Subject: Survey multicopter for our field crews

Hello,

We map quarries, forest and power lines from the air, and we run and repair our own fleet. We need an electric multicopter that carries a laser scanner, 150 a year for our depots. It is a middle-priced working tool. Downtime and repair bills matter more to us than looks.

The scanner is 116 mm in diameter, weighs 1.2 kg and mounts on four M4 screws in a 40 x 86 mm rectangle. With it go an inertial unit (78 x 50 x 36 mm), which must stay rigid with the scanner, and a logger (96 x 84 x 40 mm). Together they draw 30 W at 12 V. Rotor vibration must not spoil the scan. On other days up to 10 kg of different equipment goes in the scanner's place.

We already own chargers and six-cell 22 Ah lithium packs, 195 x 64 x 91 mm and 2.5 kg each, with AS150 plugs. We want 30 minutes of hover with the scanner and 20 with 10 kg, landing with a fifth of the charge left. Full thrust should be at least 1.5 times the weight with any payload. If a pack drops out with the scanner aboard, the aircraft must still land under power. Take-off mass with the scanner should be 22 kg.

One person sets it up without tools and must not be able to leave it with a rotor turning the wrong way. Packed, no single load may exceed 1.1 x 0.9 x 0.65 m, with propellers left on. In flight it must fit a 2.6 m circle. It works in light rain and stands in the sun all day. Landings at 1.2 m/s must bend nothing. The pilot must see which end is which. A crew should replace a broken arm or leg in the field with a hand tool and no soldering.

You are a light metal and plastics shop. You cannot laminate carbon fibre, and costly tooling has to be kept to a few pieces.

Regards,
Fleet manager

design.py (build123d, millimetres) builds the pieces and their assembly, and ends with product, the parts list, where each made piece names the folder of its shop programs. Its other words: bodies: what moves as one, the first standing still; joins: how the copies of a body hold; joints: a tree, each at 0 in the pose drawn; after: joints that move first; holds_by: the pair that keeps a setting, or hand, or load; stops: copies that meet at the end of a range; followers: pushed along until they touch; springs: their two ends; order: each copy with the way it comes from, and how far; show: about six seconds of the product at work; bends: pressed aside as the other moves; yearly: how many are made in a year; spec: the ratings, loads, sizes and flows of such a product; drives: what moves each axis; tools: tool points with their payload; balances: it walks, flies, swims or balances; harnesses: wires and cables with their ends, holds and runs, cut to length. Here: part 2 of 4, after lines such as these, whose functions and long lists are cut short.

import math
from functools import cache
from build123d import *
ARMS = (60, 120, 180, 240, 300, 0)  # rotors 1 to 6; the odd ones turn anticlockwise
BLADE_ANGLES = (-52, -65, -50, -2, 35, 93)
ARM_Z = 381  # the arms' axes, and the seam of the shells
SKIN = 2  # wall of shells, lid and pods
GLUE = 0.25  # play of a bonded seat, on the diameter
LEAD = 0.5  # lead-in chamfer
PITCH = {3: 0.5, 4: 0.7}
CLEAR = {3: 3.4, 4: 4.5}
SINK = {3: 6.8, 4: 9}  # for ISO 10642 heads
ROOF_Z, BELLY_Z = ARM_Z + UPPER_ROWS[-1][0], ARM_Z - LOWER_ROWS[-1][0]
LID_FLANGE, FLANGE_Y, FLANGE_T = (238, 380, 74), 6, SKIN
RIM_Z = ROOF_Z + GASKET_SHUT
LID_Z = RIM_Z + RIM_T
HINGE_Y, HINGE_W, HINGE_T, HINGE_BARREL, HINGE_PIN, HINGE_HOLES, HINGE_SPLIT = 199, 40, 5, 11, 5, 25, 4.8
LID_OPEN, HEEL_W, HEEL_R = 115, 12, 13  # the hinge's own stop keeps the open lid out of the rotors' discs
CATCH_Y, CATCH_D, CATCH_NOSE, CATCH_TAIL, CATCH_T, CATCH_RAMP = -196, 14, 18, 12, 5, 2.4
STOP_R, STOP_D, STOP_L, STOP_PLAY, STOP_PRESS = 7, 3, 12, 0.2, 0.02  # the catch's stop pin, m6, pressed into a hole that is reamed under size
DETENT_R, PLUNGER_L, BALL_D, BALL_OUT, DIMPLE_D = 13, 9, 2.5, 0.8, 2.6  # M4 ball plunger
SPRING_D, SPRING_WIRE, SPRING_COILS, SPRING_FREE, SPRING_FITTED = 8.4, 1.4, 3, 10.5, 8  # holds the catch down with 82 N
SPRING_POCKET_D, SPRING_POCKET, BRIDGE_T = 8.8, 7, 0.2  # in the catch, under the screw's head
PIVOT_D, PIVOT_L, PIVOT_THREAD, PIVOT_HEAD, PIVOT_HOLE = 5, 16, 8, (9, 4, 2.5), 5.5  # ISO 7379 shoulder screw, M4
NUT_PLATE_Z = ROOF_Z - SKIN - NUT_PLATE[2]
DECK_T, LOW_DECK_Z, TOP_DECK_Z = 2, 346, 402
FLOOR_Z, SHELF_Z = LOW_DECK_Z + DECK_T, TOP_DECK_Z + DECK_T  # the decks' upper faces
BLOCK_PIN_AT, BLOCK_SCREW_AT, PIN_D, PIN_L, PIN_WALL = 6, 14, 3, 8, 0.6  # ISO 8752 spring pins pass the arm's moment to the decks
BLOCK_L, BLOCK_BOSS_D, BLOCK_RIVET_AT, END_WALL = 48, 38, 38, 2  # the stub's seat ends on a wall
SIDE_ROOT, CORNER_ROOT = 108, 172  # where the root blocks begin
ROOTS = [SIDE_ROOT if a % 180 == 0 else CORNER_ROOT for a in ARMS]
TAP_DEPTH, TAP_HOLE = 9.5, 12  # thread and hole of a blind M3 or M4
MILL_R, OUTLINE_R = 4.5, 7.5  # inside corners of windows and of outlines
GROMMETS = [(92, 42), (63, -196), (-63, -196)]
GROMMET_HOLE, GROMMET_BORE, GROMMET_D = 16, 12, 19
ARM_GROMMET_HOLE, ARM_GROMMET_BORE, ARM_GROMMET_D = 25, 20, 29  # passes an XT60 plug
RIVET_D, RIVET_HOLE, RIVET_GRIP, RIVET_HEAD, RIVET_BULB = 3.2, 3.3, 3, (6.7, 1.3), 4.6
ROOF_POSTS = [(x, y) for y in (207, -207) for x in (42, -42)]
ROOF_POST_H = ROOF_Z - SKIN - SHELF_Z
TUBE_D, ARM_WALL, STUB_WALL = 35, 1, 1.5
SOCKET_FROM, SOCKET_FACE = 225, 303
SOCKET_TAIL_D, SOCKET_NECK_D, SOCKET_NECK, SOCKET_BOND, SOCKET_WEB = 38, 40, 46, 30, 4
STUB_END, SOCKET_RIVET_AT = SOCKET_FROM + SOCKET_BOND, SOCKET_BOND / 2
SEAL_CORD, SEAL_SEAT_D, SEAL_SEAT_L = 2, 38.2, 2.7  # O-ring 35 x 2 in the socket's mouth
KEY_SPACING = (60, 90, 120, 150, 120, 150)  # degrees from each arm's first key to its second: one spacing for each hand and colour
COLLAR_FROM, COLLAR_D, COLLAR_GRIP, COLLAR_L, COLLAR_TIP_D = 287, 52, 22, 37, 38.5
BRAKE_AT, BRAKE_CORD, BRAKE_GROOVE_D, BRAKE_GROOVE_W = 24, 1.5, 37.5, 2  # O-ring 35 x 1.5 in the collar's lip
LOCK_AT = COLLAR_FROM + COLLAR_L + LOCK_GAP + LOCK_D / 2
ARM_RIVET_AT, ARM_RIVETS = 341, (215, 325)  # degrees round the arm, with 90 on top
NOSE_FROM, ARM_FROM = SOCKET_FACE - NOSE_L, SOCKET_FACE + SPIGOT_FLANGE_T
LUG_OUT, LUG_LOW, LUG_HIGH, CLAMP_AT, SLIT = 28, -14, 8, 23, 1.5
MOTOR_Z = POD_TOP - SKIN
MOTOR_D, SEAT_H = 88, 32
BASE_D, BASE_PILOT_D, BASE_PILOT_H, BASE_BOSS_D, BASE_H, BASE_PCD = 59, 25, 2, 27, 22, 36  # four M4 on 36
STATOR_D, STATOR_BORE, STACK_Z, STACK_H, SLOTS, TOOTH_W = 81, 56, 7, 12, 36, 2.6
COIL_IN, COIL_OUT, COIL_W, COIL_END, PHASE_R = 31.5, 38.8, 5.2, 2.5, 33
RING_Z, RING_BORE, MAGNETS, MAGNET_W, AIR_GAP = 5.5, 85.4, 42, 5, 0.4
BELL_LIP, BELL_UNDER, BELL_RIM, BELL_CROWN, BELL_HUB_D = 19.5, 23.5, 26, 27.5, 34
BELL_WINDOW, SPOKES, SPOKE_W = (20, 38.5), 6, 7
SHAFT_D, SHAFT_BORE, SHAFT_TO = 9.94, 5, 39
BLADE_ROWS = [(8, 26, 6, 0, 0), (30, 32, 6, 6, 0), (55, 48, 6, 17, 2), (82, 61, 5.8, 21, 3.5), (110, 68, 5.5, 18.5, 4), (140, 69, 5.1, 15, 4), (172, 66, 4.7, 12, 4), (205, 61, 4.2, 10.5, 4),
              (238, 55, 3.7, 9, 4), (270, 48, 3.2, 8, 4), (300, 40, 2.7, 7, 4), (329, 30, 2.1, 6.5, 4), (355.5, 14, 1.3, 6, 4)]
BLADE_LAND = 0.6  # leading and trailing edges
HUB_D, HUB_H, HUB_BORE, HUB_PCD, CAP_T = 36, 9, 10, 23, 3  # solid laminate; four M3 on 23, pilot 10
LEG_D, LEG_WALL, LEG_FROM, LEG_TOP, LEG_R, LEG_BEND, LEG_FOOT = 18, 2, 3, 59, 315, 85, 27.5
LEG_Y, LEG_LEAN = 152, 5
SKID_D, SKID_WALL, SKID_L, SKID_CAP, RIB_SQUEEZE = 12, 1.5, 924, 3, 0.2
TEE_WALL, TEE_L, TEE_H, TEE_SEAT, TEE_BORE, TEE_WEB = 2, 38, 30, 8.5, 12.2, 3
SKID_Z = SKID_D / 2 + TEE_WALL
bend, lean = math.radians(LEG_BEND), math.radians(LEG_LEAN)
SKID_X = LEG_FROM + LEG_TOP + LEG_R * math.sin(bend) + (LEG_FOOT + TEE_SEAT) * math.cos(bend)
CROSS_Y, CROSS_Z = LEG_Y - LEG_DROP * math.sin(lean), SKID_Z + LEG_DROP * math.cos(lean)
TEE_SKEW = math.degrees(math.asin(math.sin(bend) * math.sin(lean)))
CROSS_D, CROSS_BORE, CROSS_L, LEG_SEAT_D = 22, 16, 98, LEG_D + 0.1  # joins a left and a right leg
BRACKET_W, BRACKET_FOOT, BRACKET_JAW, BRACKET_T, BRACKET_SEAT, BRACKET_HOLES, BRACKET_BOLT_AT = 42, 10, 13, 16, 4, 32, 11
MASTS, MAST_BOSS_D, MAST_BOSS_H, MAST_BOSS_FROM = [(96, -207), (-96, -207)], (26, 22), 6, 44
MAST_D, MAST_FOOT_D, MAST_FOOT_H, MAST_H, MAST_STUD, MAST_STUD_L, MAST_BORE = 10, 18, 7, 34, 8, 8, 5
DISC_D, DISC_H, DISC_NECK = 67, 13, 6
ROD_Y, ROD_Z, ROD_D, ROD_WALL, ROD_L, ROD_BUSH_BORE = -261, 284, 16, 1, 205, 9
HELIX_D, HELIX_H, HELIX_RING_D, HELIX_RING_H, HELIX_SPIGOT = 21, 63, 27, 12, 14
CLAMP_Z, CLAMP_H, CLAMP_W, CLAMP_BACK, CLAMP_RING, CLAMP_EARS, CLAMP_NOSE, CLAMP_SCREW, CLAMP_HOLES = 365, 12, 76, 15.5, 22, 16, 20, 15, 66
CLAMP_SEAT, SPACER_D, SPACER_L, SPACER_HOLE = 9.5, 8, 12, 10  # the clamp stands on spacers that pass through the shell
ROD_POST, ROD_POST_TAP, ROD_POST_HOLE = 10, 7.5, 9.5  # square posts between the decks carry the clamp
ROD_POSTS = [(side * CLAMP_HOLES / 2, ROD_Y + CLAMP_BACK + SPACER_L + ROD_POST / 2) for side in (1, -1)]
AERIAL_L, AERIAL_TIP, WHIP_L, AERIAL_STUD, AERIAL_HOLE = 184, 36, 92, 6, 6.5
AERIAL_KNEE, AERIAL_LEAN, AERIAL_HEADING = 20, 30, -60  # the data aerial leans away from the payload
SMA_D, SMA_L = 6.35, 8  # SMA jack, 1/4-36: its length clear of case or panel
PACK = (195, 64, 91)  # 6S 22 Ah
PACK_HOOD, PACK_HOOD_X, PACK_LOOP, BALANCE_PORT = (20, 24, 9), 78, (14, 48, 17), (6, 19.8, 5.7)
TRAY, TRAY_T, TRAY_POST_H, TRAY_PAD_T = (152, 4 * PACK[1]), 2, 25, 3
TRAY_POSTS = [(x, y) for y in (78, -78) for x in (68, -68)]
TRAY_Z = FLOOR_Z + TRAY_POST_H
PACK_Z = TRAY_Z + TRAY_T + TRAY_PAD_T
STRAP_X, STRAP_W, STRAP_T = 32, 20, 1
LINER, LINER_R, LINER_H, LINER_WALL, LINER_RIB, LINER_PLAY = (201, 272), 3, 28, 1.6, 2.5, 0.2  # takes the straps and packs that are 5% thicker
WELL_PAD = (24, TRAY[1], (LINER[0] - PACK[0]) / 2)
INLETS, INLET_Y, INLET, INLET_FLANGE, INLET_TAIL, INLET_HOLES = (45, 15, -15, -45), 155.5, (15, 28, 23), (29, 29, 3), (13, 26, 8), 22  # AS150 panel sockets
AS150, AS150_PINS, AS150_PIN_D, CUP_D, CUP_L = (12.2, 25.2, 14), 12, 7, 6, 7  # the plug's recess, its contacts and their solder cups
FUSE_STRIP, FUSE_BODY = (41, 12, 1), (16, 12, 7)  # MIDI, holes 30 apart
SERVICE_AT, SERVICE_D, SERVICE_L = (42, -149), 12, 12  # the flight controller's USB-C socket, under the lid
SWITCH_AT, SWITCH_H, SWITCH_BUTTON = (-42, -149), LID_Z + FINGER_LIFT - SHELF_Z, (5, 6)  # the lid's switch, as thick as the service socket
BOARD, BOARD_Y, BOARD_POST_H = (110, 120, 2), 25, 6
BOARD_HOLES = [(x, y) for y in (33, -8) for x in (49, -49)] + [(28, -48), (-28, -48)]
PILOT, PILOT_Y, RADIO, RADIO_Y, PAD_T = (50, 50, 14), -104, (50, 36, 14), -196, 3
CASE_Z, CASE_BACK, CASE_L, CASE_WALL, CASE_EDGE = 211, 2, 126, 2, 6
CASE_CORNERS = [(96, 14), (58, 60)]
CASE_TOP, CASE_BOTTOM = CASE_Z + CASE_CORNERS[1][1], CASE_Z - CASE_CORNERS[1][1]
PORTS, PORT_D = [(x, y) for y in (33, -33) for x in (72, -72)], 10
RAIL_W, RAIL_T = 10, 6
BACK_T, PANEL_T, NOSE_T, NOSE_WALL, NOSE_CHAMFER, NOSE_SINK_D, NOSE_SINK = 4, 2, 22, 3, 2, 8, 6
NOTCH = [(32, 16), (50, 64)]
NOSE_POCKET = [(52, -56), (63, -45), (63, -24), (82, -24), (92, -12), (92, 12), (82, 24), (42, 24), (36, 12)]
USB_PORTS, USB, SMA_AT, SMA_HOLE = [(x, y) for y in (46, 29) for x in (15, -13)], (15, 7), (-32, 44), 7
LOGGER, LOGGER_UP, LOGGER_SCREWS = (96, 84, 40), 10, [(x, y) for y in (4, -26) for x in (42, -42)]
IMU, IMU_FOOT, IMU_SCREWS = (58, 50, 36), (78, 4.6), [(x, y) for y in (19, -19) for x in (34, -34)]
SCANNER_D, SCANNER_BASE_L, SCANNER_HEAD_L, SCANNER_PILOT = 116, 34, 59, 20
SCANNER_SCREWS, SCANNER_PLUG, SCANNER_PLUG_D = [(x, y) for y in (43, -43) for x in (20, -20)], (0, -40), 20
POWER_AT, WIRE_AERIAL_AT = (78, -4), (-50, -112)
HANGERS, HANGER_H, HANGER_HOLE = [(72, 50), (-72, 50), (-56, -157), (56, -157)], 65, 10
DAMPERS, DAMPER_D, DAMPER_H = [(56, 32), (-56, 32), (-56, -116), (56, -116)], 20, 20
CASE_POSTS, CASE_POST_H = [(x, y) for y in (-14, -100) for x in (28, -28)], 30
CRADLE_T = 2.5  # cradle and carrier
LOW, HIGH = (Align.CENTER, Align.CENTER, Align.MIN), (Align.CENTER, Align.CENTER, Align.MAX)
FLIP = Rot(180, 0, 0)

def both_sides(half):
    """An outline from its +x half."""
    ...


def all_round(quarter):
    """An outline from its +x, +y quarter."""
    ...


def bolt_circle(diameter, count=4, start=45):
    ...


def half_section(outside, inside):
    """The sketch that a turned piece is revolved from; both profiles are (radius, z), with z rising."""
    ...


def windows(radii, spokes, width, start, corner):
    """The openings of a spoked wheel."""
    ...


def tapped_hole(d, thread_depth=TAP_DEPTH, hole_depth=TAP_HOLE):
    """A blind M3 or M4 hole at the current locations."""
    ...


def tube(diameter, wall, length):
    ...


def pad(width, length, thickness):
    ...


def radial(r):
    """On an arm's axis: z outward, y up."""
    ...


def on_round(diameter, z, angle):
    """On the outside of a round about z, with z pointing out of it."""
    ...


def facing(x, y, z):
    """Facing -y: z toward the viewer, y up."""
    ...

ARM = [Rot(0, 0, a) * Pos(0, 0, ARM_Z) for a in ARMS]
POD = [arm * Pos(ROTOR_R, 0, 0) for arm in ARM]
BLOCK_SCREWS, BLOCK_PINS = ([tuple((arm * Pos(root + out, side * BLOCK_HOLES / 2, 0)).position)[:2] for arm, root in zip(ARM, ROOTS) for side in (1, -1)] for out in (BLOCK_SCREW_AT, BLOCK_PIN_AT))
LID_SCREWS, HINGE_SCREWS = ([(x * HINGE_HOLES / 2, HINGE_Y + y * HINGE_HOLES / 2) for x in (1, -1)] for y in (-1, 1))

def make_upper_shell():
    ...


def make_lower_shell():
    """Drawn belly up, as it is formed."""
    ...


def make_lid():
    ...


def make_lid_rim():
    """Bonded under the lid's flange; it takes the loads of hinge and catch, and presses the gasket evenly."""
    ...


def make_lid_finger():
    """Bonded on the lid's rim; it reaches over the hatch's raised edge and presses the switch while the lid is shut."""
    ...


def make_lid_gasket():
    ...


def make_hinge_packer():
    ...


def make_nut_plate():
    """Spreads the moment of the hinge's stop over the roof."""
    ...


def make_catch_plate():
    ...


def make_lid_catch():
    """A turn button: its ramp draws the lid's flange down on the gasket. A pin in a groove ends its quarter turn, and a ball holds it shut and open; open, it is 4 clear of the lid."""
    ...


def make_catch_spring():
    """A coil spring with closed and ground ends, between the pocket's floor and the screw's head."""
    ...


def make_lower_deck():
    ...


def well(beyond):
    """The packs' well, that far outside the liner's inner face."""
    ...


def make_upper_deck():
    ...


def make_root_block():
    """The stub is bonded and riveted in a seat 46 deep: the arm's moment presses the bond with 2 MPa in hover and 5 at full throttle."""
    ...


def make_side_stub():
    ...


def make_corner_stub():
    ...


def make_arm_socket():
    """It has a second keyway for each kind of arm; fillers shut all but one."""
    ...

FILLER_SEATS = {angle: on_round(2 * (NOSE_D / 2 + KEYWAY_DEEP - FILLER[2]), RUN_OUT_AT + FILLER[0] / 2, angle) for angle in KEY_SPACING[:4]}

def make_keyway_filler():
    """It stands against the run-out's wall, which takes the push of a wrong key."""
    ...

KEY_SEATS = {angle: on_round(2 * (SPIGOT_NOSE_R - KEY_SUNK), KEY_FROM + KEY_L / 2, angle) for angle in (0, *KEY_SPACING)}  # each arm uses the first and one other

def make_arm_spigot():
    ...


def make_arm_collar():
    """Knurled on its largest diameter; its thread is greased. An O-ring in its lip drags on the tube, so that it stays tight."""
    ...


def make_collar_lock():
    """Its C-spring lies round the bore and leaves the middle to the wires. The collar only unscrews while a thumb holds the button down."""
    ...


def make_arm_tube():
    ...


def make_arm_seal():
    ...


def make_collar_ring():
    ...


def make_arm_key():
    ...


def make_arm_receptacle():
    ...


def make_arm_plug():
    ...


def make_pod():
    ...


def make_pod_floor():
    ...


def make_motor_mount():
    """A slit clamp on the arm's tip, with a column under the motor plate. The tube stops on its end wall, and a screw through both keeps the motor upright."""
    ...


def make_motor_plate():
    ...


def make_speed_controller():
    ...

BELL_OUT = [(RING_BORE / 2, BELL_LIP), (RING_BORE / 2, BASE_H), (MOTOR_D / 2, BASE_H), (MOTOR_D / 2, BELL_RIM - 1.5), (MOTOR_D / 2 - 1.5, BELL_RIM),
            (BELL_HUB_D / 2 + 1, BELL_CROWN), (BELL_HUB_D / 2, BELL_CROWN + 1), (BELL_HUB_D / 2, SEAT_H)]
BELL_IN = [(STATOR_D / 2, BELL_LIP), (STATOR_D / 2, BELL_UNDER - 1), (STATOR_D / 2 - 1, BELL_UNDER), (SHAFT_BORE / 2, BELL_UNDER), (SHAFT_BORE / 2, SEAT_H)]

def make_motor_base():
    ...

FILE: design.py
def make_motor_bell():
    """With its shaft, whose tip is the propeller's pilot."""
    with BuildPart() as bell:
        revolve(half_section(BELL_OUT, BELL_IN), Axis.Z)
        extrude(windows(BELL_WINDOW, SPOKES, SPOKE_W, 0, MILL_R), SEAT_H, mode=Mode.SUBTRACT)
        with Locations([(x, y, SEAT_H) for x, y in bolt_circle(HUB_PCD)]):
            Hole(3 / 2)
        add(tube(SHAFT_D, (SHAFT_D - SHAFT_BORE) / 2, SHAFT_TO))
        chamfer(bell.edges().group_by(Axis.Z)[-1], LEAD)
    return bell.part


def make_stator_stack():
    with BuildPart() as stack:
        with BuildSketch():
            Circle(COIL_IN - 0.5)
            with PolarLocations((COIL_IN + COIL_OUT) / 2, SLOTS):
                Rectangle(COIL_OUT - COIL_IN + 2, TOOTH_W)
            with PolarLocations(STATOR_D / 2 - 0.7, SLOTS):
                Rectangle(1.2, COIL_W)
            Circle(STATOR_BORE / 2, mode=Mode.SUBTRACT)
        extrude(amount=STACK_H)
    return stack.part


def make_stator_windings():
    with BuildPart() as coil:
        with BuildSketch(Plane.YZ.offset(COIL_IN)), Locations((0, STACK_H / 2)):
            Rectangle(COIL_W, STACK_H + 2 * COIL_END)
            Rectangle(TOOTH_W, STACK_H, mode=Mode.SUBTRACT)
        extrude(amount=COIL_OUT - COIL_IN)
    with BuildPart() as windings:
        with Locations((0, 0, -COIL_END - 1)):  # the links from coil to coil
            add(tube(2 * PHASE_R + 2, 2, 1.5))
        with PolarLocations(0, SLOTS):
            add(coil.part)
    return windings.part


def make_magnet_ring():
    with BuildPart() as ring:
        add(tube(MOTOR_D, (MOTOR_D - RING_BORE) / 2, BASE_H - RING_Z))
        with Locations((0, 0, STACK_Z - RING_Z)), PolarLocations(STATOR_D / 2 + AIR_GAP, MAGNETS, 180 / MAGNETS):
            Box(2, MAGNET_W, STACK_H, align=(Align.MIN, Align.CENTER, Align.MIN))
    return ring.part


# ==== Propeller
def blade_section(radius, chord, thickness, angle, camber, hand):
    """A cambered aerofoil whose leading edge lies at +y (hand 1, anticlockwise) or -y (hand -1)."""
    poles = [(0.5, 0, 0), (0.46, 1.1, 0.2), (0.1, 1.55, 2.15), (-0.5, 0, 0)]  # along the chord, share of the thickness, share of the camber
    top, under = ([Vector(radius, hand * u * chord, chord * (u * math.tan(math.radians(angle)) + arch * camber / 100) + side * (BLADE_LAND + full * (thickness - BLADE_LAND)) / 2)
                   for u, full, arch in poles] for side in (1, -1))
    return Face(Wire([Edge.make_bezier(*top), Edge.make_line(top[-1], under[-1]), Edge.make_bezier(*reversed(under)), Edge.make_line(under[0], top[0])]))


def propeller(hand):
    with BuildPart() as part:
        blade = loft([blade_section(*row, hand) for row in BLADE_ROWS])
        add(blade.rotate(Axis.Z, 180))
        Cylinder(HUB_D / 2, HUB_H, rotation=(0, 0, 90))
        Hole(HUB_BORE / 2, HUB_H)
        with Locations(bolt_circle(HUB_PCD)):
            Hole(CLEAR[3] / 2, HUB_H)
    return part.part


def make_anticlockwise_propeller():
    return propeller(1)


def make_clockwise_propeller():
    return propeller(-1)


def make_propeller_cap():
    with BuildPart() as cap:
        Cylinder(BELL_HUB_D / 2, CAP_T, align=LOW)
        with Locations(bolt_circle(HUB_PCD)):
            Hole(CLEAR[3] / 2)
    return cap.part


# ==== Landing gear
def make_leg():
    """Its top runs along x from the aircraft's middle plane; it bows down toward -z. The skid and its tees set the way it leans."""
    with BuildPart() as leg:
        with BuildLine(Plane.XZ):
            top = Line((LEG_FROM, 0), (LEG_FROM + LEG_TOP, 0))
            bow = CenterArc((LEG_FROM + LEG_TOP, -LEG_R), LEG_R, 90, -LEG_BEND)
            Line(bow @ 1, bow @ 1 + (bow % 1) * LEG_FOOT)
        with BuildSketch(Plane.YZ.offset(LEG_FROM)):
            Circle(LEG_D / 2)
            Circle(LEG_D / 2 - LEG_WALL, mode=Mode.SUBTRACT)
        sweep()
    return leg.part


CROSS_IN = [(LEG_SEAT_D / 2 + LEAD, -CROSS_L / 2), (LEG_SEAT_D / 2, 2 * LEAD - CROSS_L / 2), (LEG_SEAT_D / 2, -LEG_FROM), (CROSS_BORE / 2, -LEG_FROM)]


def make_cross_tube():
    """Bored from both ends; the legs stop on the land between."""
    with BuildPart() as sleeve:
        revolve(half_section([(CROSS_D / 2, -CROSS_L / 2), (CROSS_D / 2, CROSS_L / 2)], [*CROSS_IN, *((r, -z) for r, z in reversed(CROSS_IN))]), Axis.Z)
    return sleeve.part


BRACKET_LOW, BRACKET_HIGH = BELLY_Z + SKIN - CROSS_Z, LOW_DECK_Z - CROSS_Z


def bracket_outline():
    half = BRACKET_W / 2
    with BuildSketch() as outline:
        Polygon((-half, BRACKET_LOW), (BRACKET_FOOT - half, BRACKET_LOW), (-BRACKET_FOOT / 2, -BRACKET_JAW), (half, -BRACKET_JAW), (half, BRACKET_HIGH), (-half, BRACKET_HIGH), align=None)
        fillet(outline.vertices().filter_by(lambda v: abs(v.X) < half - 1), OUTLINE_R)
        fillet(outline.vertices().filter_by(lambda v: abs(v.X) > half - 1), 1)
    return outline.sketch


def make_leg_bracket():
    """Seats the cross tube's end, and beyond it is a slit clamp on the leg, tightened through a hole in the belly. Its foot takes the belly's screw."""
    with BuildPart() as bracket:
        extrude(bracket_outline(), BRACKET_T)
        with Locations((0, 0, BRACKET_T)):
            CounterSinkHole(LEG_SEAT_D / 2, LEG_SEAT_D / 2 + LEAD, counter_sink_angle=90)
        with Locations(FLIP):
            CounterSinkHole((CROSS_D + GLUE) / 2, (CROSS_D + GLUE) / 2 + LEAD, BRACKET_SEAT, counter_sink_angle=90)
        Box(BRACKET_W, SLIT, BRACKET_T, align=(Align.MIN, Align.CENTER, Align.MIN), mode=Mode.SUBTRACT)
        with Locations([Pos(side * BRACKET_HOLES / 2, BRACKET_HIGH, BRACKET_SEAT) * Rot(-90, 0, 0) for side in (1, -1)]):
            tapped_hole(3)
        with Locations(facing(-BRACKET_HOLES / 2, BRACKET_LOW, BRACKET_BOLT_AT)):
            tapped_hole(4)
        with Locations(facing(BRACKET_HOLES / 2, -BRACKET_JAW, BRACKET_BOLT_AT)):
            Hole(CLEAR[4] / 2, BRACKET_JAW)
            Hole(4 / 2)
    return bracket.part


def make_skid():
    return tube(SKID_D, SKID_WALL, SKID_L)


def tee_skin():
    """The leg's socket stands along z; the skid runs askew to it, nearly along x."""
    with BuildPart() as tee:
        Cylinder(SKID_Z, TEE_L, rotation=(0, 90 - TEE_SKEW, 0))
        chamfer(tee.edges().filter_by(GeomType.CIRCLE), 0.8)
        with Locations((0, 0, TEE_SEAT - 1)):
            Cylinder(LEG_D / 2 + TEE_WALL, TEE_H - TEE_SEAT + 1, align=LOW)
            Cone(SKID_D / 2, LEG_D / 2 + TEE_WALL, TEE_SEAT - 1, align=HIGH)
        chamfer(tee.faces().sort_by(Axis.Z)[-1].edges(), 0.8)
        with BuildSketch(Plane.XZ):  # webs blend the socket into the sleeve
            Polygon(*both_sides([(TEE_L / 2 - 2, 0), (TEE_L / 2 - 2, SKID_Z + 1), (LEG_D / 2 + 1, TEE_H - 2)]), align=None)
        extrude(amount=TEE_WEB / 2, both=True)
    return tee.part


def tee_socket():
    """The leg's seat, with half a degree of draft."""
    with BuildPart() as socket:
        with Locations((0, 0, TEE_SEAT)):
            Cone((LEG_D + GLUE) / 2, (LEG_D + GLUE) / 2 + 2 * TEE_H * math.tan(math.radians(0.55)), 2 * TEE_H, align=LOW)
    return socket.part


def make_skid_tee():
    with BuildPart() as tee:
        add(tee_skin())
        add(tee_socket(), mode=Mode.SUBTRACT)
        with Locations(Rot(0, 90 - TEE_SKEW, 0)):
            Hole(TEE_BORE / 2)
    return tee.part


def ribbed_plug(diameter, wall):
    with BuildPart() as plug:
        Cylinder(diameter / 2, SKID_CAP, align=LOW)
        fillet(plug.faces().sort_by(Axis.Z)[-1].edges(), 2)
        Cylinder(diameter / 2 - wall - 1, 11, align=HIGH)
        with Locations([(0, 0, -2.4 * k) for k in (1, 2, 3, 4)]):
            Cylinder(diameter / 2 - wall + RIB_SQUEEZE, 0.9, align=LOW)
    return plug.part


def make_skid_plug():
    return ribbed_plug(SKID_D, SKID_WALL)


# ==== Antennas
MAST_OUT = [(MAST_STUD / 2 - LEAD, -MAST_STUD_L), (MAST_STUD / 2, LEAD - MAST_STUD_L), (MAST_STUD / 2, 0), (MAST_FOOT_D / 2, 0), (MAST_FOOT_D / 2, 3), (MAST_D / 2, MAST_FOOT_H),
            (MAST_D / 2, MAST_H), (MAST_STUD / 2, MAST_H), (MAST_STUD / 2, MAST_H + MAST_STUD_L - LEAD), (MAST_STUD / 2 - LEAD, MAST_H + MAST_STUD_L)]
MAST_RELIEF_D, MAST_RELIEF_W = 6.9, 1.5


def make_mast():
    """M8 x 0.75 at both ends; the receiver's lead runs inside."""
    with BuildPart() as mast:
        revolve(half_section(MAST_OUT, [(MAST_BORE / 2, -MAST_STUD_L), (MAST_BORE / 2, MAST_H + MAST_STUD_L)]), Axis.Z)
        with Locations((0, 0, -MAST_RELIEF_W), (0, 0, MAST_H)):
            add(tube(MAST_RELIEF_D + 2, 1, MAST_RELIEF_W), mode=Mode.SUBTRACT)
    return mast.part


def make_disc_antenna():
    with BuildPart() as disc:
        with Locations((0, 0, DISC_NECK)):
            Cylinder(DISC_D / 2, DISC_H, align=LOW)
        fillet(disc.faces().sort_by(Axis.Z)[-1].edges(), 7)
        fillet(disc.faces().sort_by(Axis.Z)[0].edges(), 4)
        Cone(MAST_D / 2 + 2, MAST_D / 2 + 8, DISC_NECK, align=LOW)
        Hole(MAST_STUD / 2, MAST_STUD_L + 2)
    return disc.part


def make_antenna_rod():
    return tube(ROD_D, ROD_WALL, ROD_L)


def make_rod_bush():
    with BuildPart() as bush:
        add(ribbed_plug(ROD_D, ROD_WALL))
        Hole(ROD_BUSH_BORE / 2)
    return bush.part


def make_helix_antenna():
    with BuildPart() as antenna:
        Cylinder(HELIX_RING_D / 2, HELIX_RING_H, align=LOW)
        chamfer(antenna.edges().filter_by(GeomType.CIRCLE), 2)
        Cone(HELIX_D / 2 + 1, HELIX_D / 2, HELIX_H, align=LOW)
        fillet(antenna.faces().sort_by(Axis.Z)[-1].edges(), 2.5)
        Cylinder((ROD_D - GLUE) / 2 - ROD_WALL, HELIX_SPIGOT, align=HIGH)
    return antenna.part


CLAMP_BORE = ROD_D + 0.1


def clamp_outline():
    """A ring with a 3 mm wall on a bar: it closes on the rod with a third of what the thumb screw gives."""
    with BuildSketch() as outline:
        Circle(CLAMP_RING / 2)
        Rectangle(CLAMP_EARS, CLAMP_NOSE, align=(Align.CENTER, Align.MAX))
        Polygon(*both_sides([(CLAMP_W / 2, CLAMP_SEAT), (CLAMP_W / 2, CLAMP_BACK)]), align=None)
        fillet(outline.vertices().filter_by(lambda v: abs(v.X) < CLAMP_RING / 2 - 1 and v.Y > 1 - CLAMP_NOSE), MILL_R)
        fillet(outline.vertices().filter_by(lambda v: abs(v.X) > CLAMP_W / 2 - 1 or v.Y < 1 - CLAMP_NOSE), 1)
    return outline.sketch


def make_rod_clamp():
    with BuildPart() as clamp:
        extrude(clamp_outline(), CLAMP_H)
        with Locations((0, 0, CLAMP_H)):
            CounterSinkHole(CLAMP_BORE / 2, CLAMP_BORE / 2 + LEAD, counter_sink_angle=90)
        Box(SLIT, CLAMP_NOSE, CLAMP_H, align=(Align.CENTER, Align.MAX, Align.MIN), mode=Mode.SUBTRACT)
        with Locations(Pos(CLAMP_EARS / 2, -CLAMP_SCREW, CLAMP_H / 2) * Rot(0, 90, 0)):
            Hole(CLEAR[4] / 2, CLAMP_EARS / 2)
            Hole(4 / 2)
        with Locations([facing(side * CLAMP_HOLES / 2, CLAMP_SEAT, CLAMP_H / 2) for side in (1, -1)]):
            Hole(CLEAR[3] / 2)
    return clamp.part


def make_rod_post():
    with BuildPart() as post:
        Box(ROD_POST, ROD_POST, TOP_DECK_Z - FLOOR_Z, align=LOW)
        with Locations((0, 0, 0), (0, 0, TOP_DECK_Z - FLOOR_Z)):
            tapped_hole(3, ROD_POST_TAP, ROD_POST_HOLE)
        with Locations(facing(0, 0, CLAMP_Z - FLOOR_Z)):
            Hole(3 / 2)
    return post.part


def whip(steps):
    """Hangs down in steps of (diameter, length from the top)."""
    with BuildPart() as part:
        for diameter, length in steps:
            Cylinder(diameter / 2, length, align=HIGH)
        fillet(part.faces().sort_by(Axis.Z)[0].edges(), steps[-1][0] / 3)
    return part.part


def make_data_aerial():
    """A bulkhead aerial with an M6 x 0.75 stud and an elbow."""
    with BuildPart() as part:
        Cylinder(AERIAL_STUD / 2, AERIAL_STUD, align=LOW)
        add(whip([(13, AERIAL_KNEE + 6)]))
        with Locations(Pos(0, 0, -AERIAL_KNEE) * Rot(0, -AERIAL_LEAN, 0)):
            add(whip([(10, AERIAL_L - AERIAL_TIP), (5, AERIAL_L)]))
    return part.part


def make_control_aerial():
    with BuildPart() as part:
        Cylinder(AERIAL_STUD / 2, AERIAL_STUD, align=LOW)
        add(whip([(10, 6), (6, 44), (2.5, WHIP_L)]))
    return part.part


def make_wire_aerial():
    with BuildPart() as part:
        with BuildLine(Plane.XZ):
            FilletPolyline((0, -2), (0, -14), (34, -76), radius=16)
        with BuildSketch(Plane.XY.offset(-2)):
            Circle(1)
        sweep()
        Cylinder(4.5, 4, align=HIGH)
        Cylinder(AERIAL_STUD / 2, AERIAL_STUD, align=LOW)
    return part.part


# ==== Supply and avionics
def make_battery_tray():
    with BuildPart() as tray:
        with BuildSketch():
            RectangleRounded(*TRAY, 28)
            with GridLocations(64, 56, 2, 2):
                Circle(18, mode=Mode.SUBTRACT)
        extrude(amount=TRAY_T)
        with Locations([(x, y, TRAY_T) for x, y in TRAY_POSTS]):
            CounterSinkHole(CLEAR[3] / 2, SINK[3] / 2, counter_sink_angle=90)
    return tray.part


def make_tray_pad():
    with BuildPart() as foam:
        with BuildSketch():
            RectangleRounded(*TRAY, 28)
            with Locations([(math.copysign(TRAY[0] / 2, x), y) for x, y in TRAY_POSTS]):  # leaves the tray's screws free
                SlotCenterToCenter(TRAY[0] - 2 * TRAY_POSTS[0][0], 10, mode=Mode.SUBTRACT)
        extrude(amount=TRAY_PAD_T)
    return foam.part


def make_well_liner():
    """A smooth wall between the soft packs and the deck's edge; its rib lies on the deck. A pack presses it with 45 kPa at 3 g."""
    with BuildPart() as liner:
        extrude(well(LINER_WALL), LINER_H / 2, both=True)
        rib = extrude(well(LINER_WALL + LINER_RIB), LINER_WALL)
        extrude(rib.faces().sort_by(Axis.Z)[-1], 1.5 * LINER_RIB, taper=40)
        extrude(well(0), LINER_H / 2, both=True, mode=Mode.SUBTRACT)
        chamfer([e for k in (0, -1) for e in liner.faces().sort_by(Axis.Z)[k].inner_wires()[0].edges()], LINER_WALL / 2)
    return liner.part


def make_well_pad():
    """On the liner's long walls; it takes up the play at the packs' ends."""
    return pad(*WELL_PAD)


def make_battery():
    width, span, height = PACK_LOOP
    with BuildPart() as pack:
        Box(*PACK, align=LOW)
        fillet(pack.edges(), 4)
        with Locations((PACK_HOOD_X, 0, PACK[2])):
            add(pad(*PACK_HOOD))
            with Locations(((PACK_HOOD[0] - BALANCE_PORT[0]) / 2, 0, PACK_HOOD[2] / 2)):  # JST XH 7, for the charger
                Box(*BALANCE_PORT, mode=Mode.SUBTRACT)
        with BuildSketch(Plane.YZ), Locations((0, PACK[2])):  # pull loop, over the centre of mass
            RectangleRounded(span, 2 * height, height - 2)
            RectangleRounded(span - 2 * STRAP_T, 2 * (height - STRAP_T), height - 2 - STRAP_T, mode=Mode.SUBTRACT)
        extrude(amount=width / 2, both=True)
    return pack.part


def make_battery_strap():
    height = PACK_Z + PACK[2] - TRAY_Z
    with BuildPart() as strap:
        with BuildSketch(Plane.YZ), Locations((0, height / 2)):
            RectangleRounded(TRAY[1] + 2 * STRAP_T, height + 2 * STRAP_T, STRAP_T)
            Rectangle(TRAY[1], height, mode=Mode.SUBTRACT)
        extrude(amount=STRAP_W / 2, both=True)
    return strap.part


def make_battery_inlet():
    """Its flange lies on the deck; its mouth stands where fingers reach the plug."""
    with BuildPart() as inlet:
        add(pad(*INLET_FLANGE))
        with GridLocations(INLET_HOLES, 0, 2, 1):
            Hole(CLEAR[3] / 2)
        add(pad(*INLET))
        with Locations((0, 0, INLET[2] - AS150[2])):
            Box(*AS150, align=LOW, mode=Mode.SUBTRACT)
            with GridLocations(0, AS150_PINS, 1, 2):
                Cylinder(AS150_PIN_D / 2, AS150[2] - 2, align=LOW)
        with Locations((0, 0, -INLET_TAIL[2])):
            add(pad(*INLET_TAIL))
            with GridLocations(0, AS150_PINS, 1, 2):
                Cylinder(CUP_D / 2, CUP_L, align=HIGH)
    return inlet.part


def make_string_fuse():
    """Soldered from one inlet's cup to the next, it is the link that puts their two packs in series. Only a dead short blows it; it is then unsoldered through the well."""
    with BuildPart() as fuse:
        Box(*FUSE_STRIP, align=HIGH)
        Box(*FUSE_BODY, align=HIGH)
        with GridLocations(INLETS[0] - INLETS[1], 0, 2, 1):
            Hole(CUP_D / 2 + 0.1)
    return fuse.part


def make_service_socket():
    with BuildPart() as socket:
        Cylinder(SERVICE_D / 2 + 1.5, 2, align=LOW)
        Cylinder(SERVICE_D / 2, SERVICE_L, align=HIGH)
        with BuildSketch(Plane.XY.offset(2)):  # USB-C
            SlotOverall(8.4, 2.6)
        extrude(amount=-6.2, mode=Mode.SUBTRACT)
    return socket.part


def make_lid_switch():
    """Two nuts hold it in the deck and set its height; its button is drawn pressed."""
    with BuildPart() as switch:
        Cylinder(SERVICE_D / 2, SERVICE_L, align=HIGH)
        Cylinder(SERVICE_D / 2, SWITCH_H - SWITCH_BUTTON[1], align=LOW)
        Cylinder(SWITCH_BUTTON[0] / 2, SWITCH_H, align=LOW)
    return switch.part


def make_power_board():
    with BuildPart() as board:
        add(pad(*BOARD))
        with Locations(BOARD_HOLES):
            Hole(3.2 / 2)
    return board.part


def cased_unit(size, sockets):
    """A flat case with JST GH sockets in its ends: (x, which end, pins)."""
    with BuildPart() as case:
        add(pad(*size))
        chamfer(case.faces().sort_by(Axis.Z)[-1].edges(), 1.5)
        for x, end, pins in sockets:
            with Locations((x, end * size[1] / 2, size[2] / 2)):
                Box(1.25 * pins + 1.5, 6, 4.4, mode=Mode.SUBTRACT)
    return case.part


PILOT_SOCKETS = {"power 1": (15, 1, 6), "motors": (0, 1, 8), "power 2": (-15, 1, 6), "gnss 1": (16, -1, 4), "radio": (0, -1, 6), "gnss 2": (-16, -1, 4)}


def make_flight_controller():
    with BuildPart() as pilot:
        add(cased_unit(PILOT, PILOT_SOCKETS.values()))
        with Locations([(side * PILOT[0] / 2, 0, PILOT[2] / 2) for side in (1, -1)]):  # USB and the lid's switch, each on a JST GH 4
            Box(6, 6.5, 4.4, mode=Mode.SUBTRACT)
    return pilot.part


def make_radio():
    with BuildPart() as radio:
        add(cased_unit(RADIO, [(0, 1, 6)]))
        with Locations((0, 0, RADIO[2] / 2)):  # an SMA socket on each side
            Cylinder(SMA_D / 2, RADIO[0] + 2 * SMA_L, rotation=(0, 90, 0))
    return radio.part


def make_avionics_pad():
    return pad(*RADIO[:2], PAD_T)


# ==== Payload
def make_cradle():
    """Hangs under the belly; the dampers stand on it, so that the payload presses them. The scanner bounces at 20 Hz on them, under the rotors' 42; 10 kg press them 2 mm, of 13 between the screws."""
    with BuildPart() as cradle:
        with BuildSketch():
            Polygon(*HANGERS, align=None)
            offset(amount=8)
            with Locations((0, (CASE_POSTS[0][1] + CASE_POSTS[2][1]) / 2)):
                RectangleRounded(80, 112, 10, mode=Mode.SUBTRACT)
            with Locations((0, 26), (0, -140)):
                SlotOverall(64, 24, mode=Mode.SUBTRACT)
            with Locations(HANGERS + DAMPERS):
                Circle(CLEAR[4] / 2, mode=Mode.SUBTRACT)
        extrude(amount=CRADLE_T)
    return cradle.part


def make_carrier():
    """Wider than the cradle's window: the payload stays aboard if a damper tears."""
    with BuildPart() as carrier:
        with BuildSketch():
            Polygon(*DAMPERS, align=None)
            offset(amount=DAMPER_D / 2 + 1)
            with Locations((0, (CASE_POSTS[0][1] + CASE_POSTS[2][1]) / 2)):
                RectangleRounded(66, 60, 12, mode=Mode.SUBTRACT)
            with Locations(DAMPERS + CASE_POSTS):
                Circle(CLEAR[4] / 2, mode=Mode.SUBTRACT)
        extrude(amount=CRADLE_T)
    return carrier.part


def make_damper():
    with BuildPart() as damper:
        Cylinder(DAMPER_D / 2, DAMPER_H, align=LOW)
        with Locations((0, 0, 0), (0, 0, DAMPER_H)):
            Hole(4 / 2, 5)
    return damper.part


def octagon(inset=0):
    with BuildSketch() as outline:
        Polygon(*all_round(CASE_CORNERS), align=None)
        fillet(outline.vertices(), CASE_EDGE)
        if inset:
            offset(amount=-inset)
    return outline.sketch


def case_profile():
    with BuildSketch() as room:
        add(octagon(CASE_WALL))
        with Locations(PORTS):
            Circle(PORT_D / 2, mode=Mode.SUBTRACT)
        with Locations([(x, CASE_TOP - CASE_Z) for x, _ in CASE_POSTS[:2]]):
            RectangleRounded(RAIL_W, 2 * RAIL_T, 1.5, mode=Mode.SUBTRACT)
    with BuildSketch() as profile:
        add(octagon())
        add(room.sketch, mode=Mode.SUBTRACT)
        with Locations(PORTS):  # screw ports at the core size of M4
            Circle((4 - PITCH[4]) / 2, mode=Mode.SUBTRACT)
    return profile.sketch


def make_scanner_case():
    with BuildPart() as case:
        extrude(case_profile(), CASE_L)
        with Locations([(x, y, z) for x, y in PORTS for z in (0, CASE_L)]):
            Hole(4 / 2, TAP_DEPTH)
        with Locations([Pos(x, CASE_TOP - CASE_Z, CASE_BACK - y) * Rot(-90, 0, 0) for x, y in CASE_POSTS]):
            Hole(4 / 2, TAP_DEPTH)
        with Locations(Pos(WIRE_AERIAL_AT[0], CASE_Z - CASE_TOP, CASE_BACK - WIRE_AERIAL_AT[1]) * Rot(90, 0, 0)):
            Hole(AERIAL_HOLE / 2, 2 * CASE_WALL)
    return case.part


def end_plate(thickness, holes):
    with BuildPart() as plate:
        with BuildSketch():
            add(octagon())
            for diameter, places in holes:
                with Locations(places):
                    Circle(diameter / 2, mode=Mode.SUBTRACT)
        extrude(amount=thickness)
    return plate.part


def make_scanner_plate():
    """Carries the scanner outside and the inertial unit inside, so that the two are rigid with each other."""
    return end_plate(BACK_T, [(CLEAR[4], PORTS + SCANNER_SCREWS), (3, IMU_SCREWS), (SCANNER_PILOT + 0.3, [(0, 0)]), (SCANNER_PLUG_D, [SCANNER_PLUG]), (8.3, [POWER_AT])])


def make_port_panel():
    with BuildPart() as panel:
        add(end_plate(PANEL_T, [(CLEAR[4], PORTS), (CLEAR[3], LOGGER_SCREWS), (SMA_HOLE, [SMA_AT])]))
        with BuildSketch(), Locations(USB_PORTS):
            RectangleRounded(USB[0] + 0.8, USB[1] + 0.8, 0.8)
        extrude(amount=PANEL_T, mode=Mode.SUBTRACT)
    return panel.part


def nose_outline():
    with BuildSketch() as outline:
        add(octagon())
        Polygon(*both_sides(NOTCH), align=None, mode=Mode.SUBTRACT)
        notch = outline.vertices().filter_by(lambda v: abs(v.X) < NOTCH[1][0] and v.Y > 0)
        fillet(notch.group_by(Axis.Y)[0], 8)
        fillet(outline.vertices().filter_by(lambda v: abs(v.X) < NOTCH[1][0]).group_by(Axis.Y)[-1], 4)
    return outline.sketch


def nose_pocket():
    with BuildSketch() as pocket:
        Polygon(*both_sides(NOSE_POCKET), align=None)
        fillet(pocket.vertices(), 6.5)
    return pocket.sketch


def make_case_nose():
    with BuildPart() as nose:
        extrude(nose_outline(), NOSE_T)
        chamfer(nose.faces().sort_by(Axis.Z)[-1].edges(), NOSE_CHAMFER)
        extrude(nose_pocket(), NOSE_T - NOSE_WALL, mode=Mode.SUBTRACT)
        with Locations([(x, y, NOSE_T) for x, y in PORTS]):
            CounterBoreHole(CLEAR[4] / 2, NOSE_SINK_D / 2, NOSE_SINK)
    return nose.part


LOGGER_SOCKETS = {"scanner": (0, -24, 14, 4.4, 3), "imu": (-22, 36, 9, 4.4, 3), "power": (36, 20, 7.5, 5.9, 5)}  # JST GH 10, GH 6, XH 2: x, y and the recess
LOGGER_SMA = (-34, -8)  # on its back


def make_logger():
    with BuildPart() as logger:
        with Locations((0, LOGGER_UP, -LOGGER[2])):
            add(pad(*LOGGER))
        with Locations(USB_PORTS):  # USB-A
            Box(*USB, PANEL_T + 1, align=LOW)
            Box(12.5, 5.1, 12, mode=Mode.SUBTRACT)
        with Locations(SMA_AT):
            Cylinder(SMA_D / 2, PANEL_T + SMA_L, align=LOW)
        with Locations((*LOGGER_SMA, -LOGGER[2])):
            Cylinder(SMA_D / 2, SMA_L, align=HIGH)
        with Locations(LOGGER_SCREWS):
            Hole(3 / 2, 8)
        for x, y, *recess in LOGGER_SOCKETS.values():
            with Locations((x, y, -LOGGER[2])):
                Box(*recess, align=LOW, mode=Mode.SUBTRACT)
    return logger.part


def make_inertial_unit():
    with BuildPart() as imu:
        add(pad(IMU_FOOT[0], IMU[1], IMU_FOOT[1]))
        add(pad(*IMU))
        with Locations(IMU_SCREWS):
            Hole(CLEAR[3] / 2)
        with Locations((10, 0, IMU[2])):
            Box(9, 4.4, 3, align=HIGH, mode=Mode.SUBTRACT)
    return imu.part


def make_scanner_base():
    """Its mounting face lies on z = 0, and it reaches toward -z."""
    with BuildPart() as base:
        Cylinder(SCANNER_D / 2, SCANNER_BASE_L, align=HIGH)
        with Locations([(0, 0, -z) for z in (14, 20, 26)]):  # cooling grooves
            add(tube(SCANNER_D + 2, 4, 2.5), mode=Mode.SUBTRACT)
        Cylinder(SCANNER_PILOT / 2, BACK_T - 1, align=LOW)
        Cylinder(SCANNER_PILOT / 2, SCANNER_BASE_L + 40, align=HIGH)
        with Locations(SCANNER_SCREWS):
            Hole(4 / 2, 8)
        with Locations(SCANNER_PLUG):
            Box(14, 4.4, 6, mode=Mode.SUBTRACT)
    return base.part


def make_scanner_head():
    with BuildPart() as head:
        Cylinder(SCANNER_D / 2, SCANNER_HEAD_L, align=HIGH)
        fillet(head.faces().sort_by(Axis.Z)[0].edges(), 8)
        Hole(SCANNER_PILOT / 2 + 0.03, 39)
        with BuildSketch(Plane.XZ.offset(SCANNER_D / 2 - 9)), Locations((0, 3 - SCANNER_HEAD_L / 2)), GridLocations(28, 0, 2, 1):  # sender's and receiver's windows
            RectangleRounded(24, 34, 5)
        extrude(amount=10, mode=Mode.SUBTRACT)
    return head.part


def make_power_socket():
    with BuildPart() as socket:
        with BuildSketch():
            RegularPolygon(5.5, 6, major_radius=False)
        extrude(amount=-3)
        Cylinder(4, BACK_T + 5, align=LOW)
    return socket.part


# ==== Standard parts
SOCKET_HEAD = {3: (5.5, 3, 2.5), 4: (7, 4, 3)}  # ISO 4762: diameter, height, key
BUTTON_HEAD = {3: (5.7, 1.65, 2), 4: (7.6, 2.2, 2.5)}  # ISO 7380
SUNK_HEAD = {3: (6.72, 1.86, 2), 4: (8.96, 2.48, 2.5)}  # ISO 10642


@cache
def make_screw(standard, d, length):
    across, height, key = {"ISO4762": SOCKET_HEAD, "ISO7380": BUTTON_HEAD, "ISO10642": SUNK_HEAD}[standard][d]
    head = {"ISO4762": [(d / 2, 0), (across / 2, 0), (across / 2, 0.9 * height), (across / 2 - 0.1 * height, height)],
            "ISO7380": [(d / 2, 0), (across / 2, 0), (0.46 * across, 0.4 * height), (0.23 * across, height)],
            "ISO10642": [(d / 2, -height), (across / 2, 0)]}[standard]
    with BuildPart() as screw:
        revolve(half_section([(0.39 * d, -length), (d / 2, 0.12 * d - length), *head], [(0, -length), (0, head[-1][1])]), Axis.Z)
        with BuildSketch(Plane.XY.offset(head[-1][1])):
            RegularPolygon(key / 2, 6, major_radius=False)
        extrude(amount=-0.55 * height, mode=Mode.SUBTRACT)
    return screw.part


@cache
def make_nut(d, flats, height, collar=0):
    with BuildPart() as nut:
        with BuildSketch():
            RegularPolygon(flats / 2, 6, major_radius=False)
        extrude(amount=height)
        if collar:
            Cylinder(flats / 2 - 0.4, height + collar, align=LOW)
        Hole(d / 2)
    return nut.part


def standoff_depth(length, stud):
    return min(8, length - 1.2 if stud else length / 2)


@cache
def make_standoff(d, length, stud=0):
    """Hexagonal, tapped at both ends, or with a stud under z = 0."""
    with BuildPart() as post:
        with BuildSketch():
            RegularPolygon(SOCKET_HEAD[d][0] / 2, 6, major_radius=False, rotation=30)
        extrude(amount=length)
        with Locations([(0, 0, length)] if stud else [(0, 0, 0), (0, 0, length)]):
            Hole(d / 2, standoff_depth(length, stud))
        if stud:
            Cylinder(d / 2, stud, align=HIGH)
    return post.part


def make_spring_pin():
    with BuildPart() as pin:
        add(tube(PIN_D, PIN_WALL, PIN_L))
        chamfer(pin.edges().filter_by(GeomType.CIRCLE).group_by(SortBy.RADIUS)[-1], 0.3)
        Box(0.3, PIN_D, PIN_L, align=(Align.CENTER, Align.MIN, Align.MIN), mode=Mode.SUBTRACT)
    return pin.part


def make_catch_stop():
    with BuildPart() as pin:
        Cylinder(STOP_D / 2, STOP_L, align=LOW)
        chamfer(pin.edges().filter_by(GeomType.CIRCLE), 0.3)
    return pin.part


def make_plunger_body():
    with BuildPart() as body:
        Cylinder(4 / 2, PLUNGER_L, align=HIGH)
        chamfer(body.edges().filter_by(GeomType.CIRCLE), 0.3)
        Hole(BALL_D / 2 + 0.03, 2 * BALL_D)
        with Locations((0, 0, -PLUNGER_L)):
            Box(4, 0.6, 0.7, align=LOW, mode=Mode.SUBTRACT)
    return body.part


def make_plunger_ball():
    with BuildPart() as ball:
        with Locations((0, 0, BALL_OUT - BALL_D / 2)):
            Sphere(BALL_D / 2)
    return ball.part


def make_rivet():
    """As it is set, with the mandrel's head left in it."""
    (across, height), r = RIVET_HEAD, RIVET_D / 2
    outside = [(r, -RIVET_GRIP - RIVET_D), (RIVET_BULB / 2, -RIVET_GRIP - 1.2), (r, -RIVET_GRIP), (r, 0), (across / 2, 0), (across / 2, 0.35 * height), (across / 3, 0.8 * height), (1, height)]
    with BuildPart() as rivet:
        revolve(half_section(outside, [(0, outside[0][1]), (0, 0.3 * height), (1, 0.3 * height)]), Axis.Z)
    return rivet.part


def make_catch_screw():
    across, height, key = PIVOT_HEAD
    with BuildPart() as screw:
        Cylinder(across / 2, height, align=LOW)
        chamfer(screw.edges().sort_by(Axis.Z)[-1], LEAD)
        Cylinder(PIVOT_D / 2, PIVOT_L, align=HIGH)
        Cylinder(4 / 2, PIVOT_L + PIVOT_THREAD, align=HIGH)
        with BuildSketch(Plane.XY.offset(height)):
            RegularPolygon(key / 2, 6, major_radius=False)
        extrude(amount=-key, mode=Mode.SUBTRACT)
    return screw.part


def make_thumb_screw():
    with BuildPart() as screw:
        with Locations((0, 0, 6)):
            Cylinder(8, 3.5, align=LOW)
        chamfer(screw.edges().filter_by(GeomType.CIRCLE), LEAD)
        Cylinder(4, 6, align=LOW)
        Cylinder(2, CLAMP_EARS, align=HIGH)
    return screw.part


def make_gland():
    with BuildPart() as gland:
        with BuildSketch():
            RegularPolygon(7.5, 6, major_radius=False)
        extrude(amount=3.5)
        revolve(half_section([(6, -8), (6, 5.5), (8.35, 5.5), (8.35, 16), (6, 22)], [(0, -8), (0, 22)]), Axis.Z)
        Hole(2.5)
    return gland.part


def grommet(hole, bore, diameter, lip):
    """For a 2 mm wall that lies under z = 0."""
    with BuildPart() as part:
        with Locations((0, 0, lip / 2), (0, 0, -DECK_T - lip / 2)):
            Cylinder(diameter / 2, lip)
        fillet(part.edges(), 0.4 * lip)
        Cylinder(hole / 2, DECK_T, align=HIGH)
        Hole(bore / 2)
    return part.part


def make_grommet():
    return grommet(GROMMET_HOLE, GROMMET_BORE, GROMMET_D, 2)


def make_arm_grommet():
    return grommet(ARM_GROMMET_HOLE, ARM_GROMMET_BORE, ARM_GROMMET_D, 1.5)

def hinge_leaf(side, start, end):
    """A leaf of the torque hinge; the pin lies along x, and its barrel reaches from start to end."""
    inner = HINGE_BARREL / 2 + 0.3
    with BuildPart() as leaf:
        with Locations((0, side * (HINGE_W / 2 + inner) / 2)):
            add(pad(HINGE_W, HINGE_W / 2 - inner, HINGE_T))
        with Locations(((start + end) / 2, side * (inner + 3) / 2)):
            Box(end - start, inner + 3, HINGE_T, align=LOW)
        with Locations(Pos((start + end) / 2, 0, HINGE_BARREL / 2) * Rot(0, 90, 0)):
            Cylinder(HINGE_BARREL / 2, end - start)
            Hole(HINGE_PIN / 2 + 0.02)
        with Locations([(x * HINGE_HOLES / 2, side * HINGE_HOLES / 2, HINGE_T) for x in (1, -1)]):
            CounterSinkHole(4.3 / 2, SINK[4] / 2, counter_sink_angle=90)
    return leaf.part


def make_hinge_fixed_leaf():
    """The moving leaf's upper face comes to lie on its heel."""
    sunk = HINGE_BARREL / 2 - HINGE_T
    heel = [Vector(out, sunk - back).rotate(Axis.Z, 180 - LID_OPEN) for out, back in ((HEEL_R, 3), (HEEL_R, 0), (HINGE_BARREL / 2 - 1, 0))]
    with BuildPart() as leaf:
        add(hinge_leaf(1, -HINGE_W / 2, HINGE_SPLIT))
        with BuildSketch(Plane.YZ.offset(HINGE_SPLIT)), Locations((0, HINGE_BARREL / 2)):
            Polygon((HINGE_BARREL / 2 - 1, -1), (HEEL_R, -1), *((p.X, p.Y) for p in heel), align=None)
        extrude(amount=-HEEL_W)
    return leaf.part


def make_hinge_moving_leaf():
    return hinge_leaf(-1, HINGE_SPLIT + 0.2, HINGE_W / 2)


def make_hinge_pin():
    with BuildPart() as pin:
        Cylinder(HINGE_PIN / 2, HINGE_W - 1, rotation=(0, 90, 0))
    return pin.part


# Every screw goes in with medium thread-locker, and those in the roof with sealant under their heads; neither is listed
SCREWS = {"Deck screw": ("ISO7380", 4, 10), "Bracket screw": ("ISO7380", 3, 10), "Post screw": ("ISO7380", 3, 8), "Board screw": ("ISO7380", 3, 6), "Inlet screw": ("ISO7380", 3, 10),
          "Hanger screw": ("ISO7380", 4, 8), "Leg bolt": ("ISO4762", 4, 25), "Clamp screw": ("ISO4762", 4, 20), "Mount screw": ("ISO10642", 3, 10), "Motor screw": ("ISO4762", 4, 10),
          "Pod screw": ("ISO7380", 3, 10), "Floor screw": ("ISO7380", 3, 8), "Propeller screw": ("ISO4762", 3, 20), "Rod clamp screw": ("ISO4762", 3, 25), "Lid screw": ("ISO10642", 4, 12),
          "Hinge screw": ("ISO10642", 4, 20), "Damper screw": ("ISO7380", 4, 6), "Carrier screw": ("ISO7380", 4, 8), "Case screw": ("ISO4762", 4, 12), "Belly screw": ("ISO7380", 4, 10),
          "Nose screw": ("ISO4762", 4, 25), "Scanner screw": ("ISO4762", 4, 10), "Unit screw": ("ISO4762", 3, 8), "Tray screw": ("ISO10642", 3, 8), "Locating screw": ("ISO7380", 3, 5)}

# ==== Places
MOTOR = [pod * Pos(0, 0, MOTOR_Z) for pod in POD]
ROTOR = [motor * Rot(0, 0, blade - arm) for motor, blade, arm in zip(MOTOR, BLADE_ANGLES, ARMS)]
KEYED = [Rot(0, 0, 180 * (k % 2)) for k in range(6)]  # key and connector of the clockwise arms are turned half round
CAP_Z = SEAT_H + HUB_H
MAST_Z = ROOF_Z + MAST_BOSS_H
HINGE_Z = LID_Z + FLANGE_T
SPRING_Z = HINGE_Z + CATCH_T - SPRING_POCKET
BACK, PANEL = facing(0, CASE_BACK + BACK_T, CASE_Z), facing(0, CASE_BACK - CASE_L, CASE_Z)


def root_rivets(root):
    """In the block and in the socket: the diameter under the head, and the radius on the aircraft."""
    return (BLOCK_BOSS_D, root + BLOCK_RIVET_AT), (SOCKET_TAIL_D, SOCKET_FROM + SOCKET_RIVET_AT)


def leg_place(x, y):
    return Pos(0, y * CROSS_Y, CROSS_Z) * Rot(y * LEG_LEAN, 0, 90 - 90 * x)


def tee_place(x, y):
    return Plane((x * SKID_X, y * LEG_Y, SKID_Z), x_dir=(0, -y, 0), z_dir=(-x * math.cos(bend), 0, math.sin(bend) * math.cos(lean))).location * Rot(0, TEE_SKEW, 0)


if __name__ == "__main__":
    screw = {name: make_screw(*size) for name, size in SCREWS.items()}
    block, side_stub, corner_stub, socket, key, receptacle = make_root_block(), make_side_stub(), make_corner_stub(), make_arm_socket(), make_arm_key(), make_arm_receptacle()
    filler = make_keyway_filler()
    spigot, seal, plug, collar, arm_tube = make_arm_spigot(), make_arm_seal(), make_arm_plug(), make_arm_collar(), make_arm_tube()
    pod, floor, mount, plate, esc = make_pod(), make_pod_floor(), make_motor_mount(), make_motor_plate(), make_speed_controller()
    base, stack, windings, ring, bell = make_motor_base(), make_stator_stack(), make_stator_windings(), make_magnet_ring(), make_motor_bell()
    rivet, lock, arm_grommet, fuse = make_rivet(), make_collar_lock(), make_arm_grommet(), make_string_fuse()
    anticlockwise, clockwise, cap = make_anticlockwise_propeller(), make_clockwise_propeller(), make_propeller_cap()
    leg, cross_tube, bracket, tee, skid, skid_plug = make_leg(), make_cross_tube(), make_leg_bracket(), make_skid_tee(), make_skid(), make_skid_plug()
    mast, disc, battery, strap, inlet, damper, foam = make_mast(), make_disc_antenna(), make_battery(), make_battery_strap(), make_battery_inlet(), make_damper(), make_avionics_pad()
    deck_grommet, spring_pin, collar_ring, rod_post = make_grommet(), make_spring_pin(), make_collar_ring(), make_rod_post()
    spacer = tube(SPACER_D, (SPACER_D - 3.2) / 2, SPACER_L)
    assembly = Compound(children=[
        Pos(0, 0, LOW_DECK_Z) * make_lower_deck(),  # Lower deck-1
        Pos(0, 0, TOP_DECK_Z) * make_upper_deck(),  # Upper deck-1
        *[arm * radial(root) * block for arm, root in zip(ARM, ROOTS)],  # Root block
        *[arm * radial(root + END_WALL) * side_stub for arm, root in zip(ARM, ROOTS) if root == SIDE_ROOT],  # Side stub
        *[arm * radial(root + END_WALL) * corner_stub for arm, root in zip(ARM, ROOTS) if root == CORNER_ROOT],  # Corner stub
        *[arm * radial(r) * on_round(d, 0, angle) * rivet for arm, root in zip(ARM, ROOTS) for d, r in root_rivets(root) for angle in (0, 180)],  # Root rivet
        *[arm * radial(root + END_WALL) * arm_grommet for arm, root in zip(ARM, ROOTS)],  # Arm grommet
        *[Pos(x, y, LOW_DECK_Z) * FLIP * screw["Deck screw"] for x, y in BLOCK_SCREWS],  # Deck screw
        *[Pos(x, y, SHELF_Z) * screw["Deck screw"] for x, y in BLOCK_SCREWS],  # Deck screw
        *[Pos(x, y, z) * spring_pin for z in (LOW_DECK_Z, SHELF_Z - PIN_L) for x, y in BLOCK_PINS],  # Spring pin
        *[Pos(x, y, FLOOR_Z) * deck_grommet for x, y in GROMMETS],  # Grommet
        *[Pos(x, y, SHELF_Z) * make_standoff(3, ROOF_POST_H) for x, y in ROOF_POSTS],  # Roof post
        *[Pos(x, y, FLOOR_Z) * make_standoff(3, TRAY_POST_H) for x, y in TRAY_POSTS],  # Tray post
        *[Pos(x, y, LOW_DECK_Z) * FLIP * screw["Post screw"] for x, y in TRAY_POSTS],  # Post screw
        *[Pos(x, y, TRAY_Z + TRAY_T) * screw["Tray screw"] for x, y in TRAY_POSTS],  # Tray screw
        *[Pos(x, y, TOP_DECK_Z) * FLIP * screw["Post screw"] for x, y in ROOF_POSTS],  # Post screw
        *[Pos(x, y, ROOF_Z) * screw["Post screw"] for x, y in ROOF_POSTS],  # Post screw
        *[Pos(x, y, FLOOR_Z) * rod_post for x, y in ROD_POSTS],  # Rod post
        *[Pos(x, y, LOW_DECK_Z) * FLIP * screw["Post screw"] for x, y in ROD_POSTS],  # Post screw
        *[Pos(x, y, SHELF_Z) * screw["Post screw"] for x, y in ROD_POSTS],  # Post screw

        Pos(0, 0, ARM_Z) * make_upper_shell(),  # Upper shell-1
        Pos(0, 0, ARM_Z) * Rot(0, 180, 0) * make_lower_shell(),  # Lower shell-1
        Pos(0, 0, ROOF_Z) * make_lid_gasket(),  # Lid gasket-1
        Pos(0, 0, RIM_Z) * make_lid_rim(),  # Lid rim-1
        Pos(*SWITCH_AT, LID_Z) * make_lid_finger(),  # Lid finger-1
        Pos(0, 0, LID_Z) * make_lid(),  # Lid-1
        Pos(0, HINGE_SCREWS[0][1], ROOF_Z) * make_hinge_packer(),  # Hinge packer-1
        Pos(0, HINGE_Y, HINGE_Z) * make_hinge_fixed_leaf(),  # Hinge fixed leaf-1
        Pos(0, HINGE_Y, HINGE_Z) * make_hinge_moving_leaf(),  # Hinge moving leaf-1
        Pos(0, HINGE_Y, HINGE_Z + HINGE_BARREL / 2) * make_hinge_pin(),  # Hinge pin-1
        *[Pos(x, y, HINGE_Z + HINGE_T) * screw["Lid screw"] for x, y in LID_SCREWS],  # Lid screw
        *[Pos(x, y, RIM_Z) * FLIP * make_nut(4, 7, 3.2) for x, y in LID_SCREWS],  # Lid nut
        *[Pos(x, y, HINGE_Z + HINGE_T) * screw["Hinge screw"] for x, y in HINGE_SCREWS],  # Hinge screw
        Pos(0, HINGE_SCREWS[0][1], NUT_PLATE_Z) * make_nut_plate(),  # Nut plate-1
        Pos(0, CATCH_Y, NUT_PLATE_Z) * make_catch_plate(),  # Catch plate-1
        Pos(0, CATCH_Y - STOP_R, NUT_PLATE_Z) * make_catch_stop(),  # Catch stop-1
        Pos(0, CATCH_Y - DETENT_R, ROOF_Z) * make_plunger_body(),  # Plunger body-1
        Pos(0, CATCH_Y - DETENT_R, ROOF_Z) * make_plunger_ball(),  # Plunger ball-1
        Pos(0, CATCH_Y, ROOF_Z) * make_lid_catch(),  # Lid catch-1
        Pos(0, CATCH_Y, SPRING_Z) * make_catch_spring(),  # Catch spring-1
        Pos(0, CATCH_Y, SPRING_Z + SPRING_FITTED) * make_catch_screw(),  # Catch screw-1

        *[arm * radial(SOCKET_FROM) * turn * socket for arm, turn in zip(ARM, KEYED)],  # Arm socket
        *[arm * radial(SOCKET_FROM) * turn * seat * filler for arm, turn, own in zip(ARM, KEYED, KEY_SPACING) for angle, seat in FILLER_SEATS.items() if angle != own],  # Keyway filler
        *[arm * radial(STUB_END + SOCKET_WEB) * turn * receptacle for arm, turn in zip(ARM, KEYED)],  # Arm receptacle
        *[arm * radial(NOSE_FROM) * turn * plug for arm, turn in zip(ARM, KEYED)],  # Arm plug
        *[arm * radial(NOSE_FROM) * turn * spigot for arm, turn in zip(ARM, KEYED)],  # Arm spigot
        *[arm * radial(NOSE_FROM) * turn * KEY_SEATS[0] * key for arm, turn in zip(ARM, KEYED)],  # Arm key
        *[arm * radial(NOSE_FROM) * turn * KEY_SEATS[angle] * key for arm, turn, angle in zip(ARM, KEYED, KEY_SPACING)],  # Arm key
        *[arm * radial(SOCKET_FACE - SEAL_SEAT_L / 2) * seal for arm in ARM],  # Arm seal
        *[arm * radial(LOCK_AT) * lock for arm in ARM],  # Collar lock
        *[arm * radial(ARM_RIVET_AT) * on_round(TUBE_D, 0, angle) * rivet for arm in ARM for angle in ARM_RIVETS],  # Arm rivet
        *[arm * radial(COLLAR_FROM) * collar for arm in ARM],  # Arm collar
        *[arm * radial(COLLAR_FROM + BRAKE_AT) * collar_ring for arm in ARM],  # Collar ring
        *[arm * radial(ARM_FROM) * arm_tube for arm in ARM],  # Arm tube
        *[place * pod for place in POD[:2]],  # Red pod
        *[place * pod for place in POD[2:]],  # Black pod
        *[place * floor for place in POD[:2]],  # Red pod floor
        *[place * floor for place in POD[2:]],  # Black pod floor
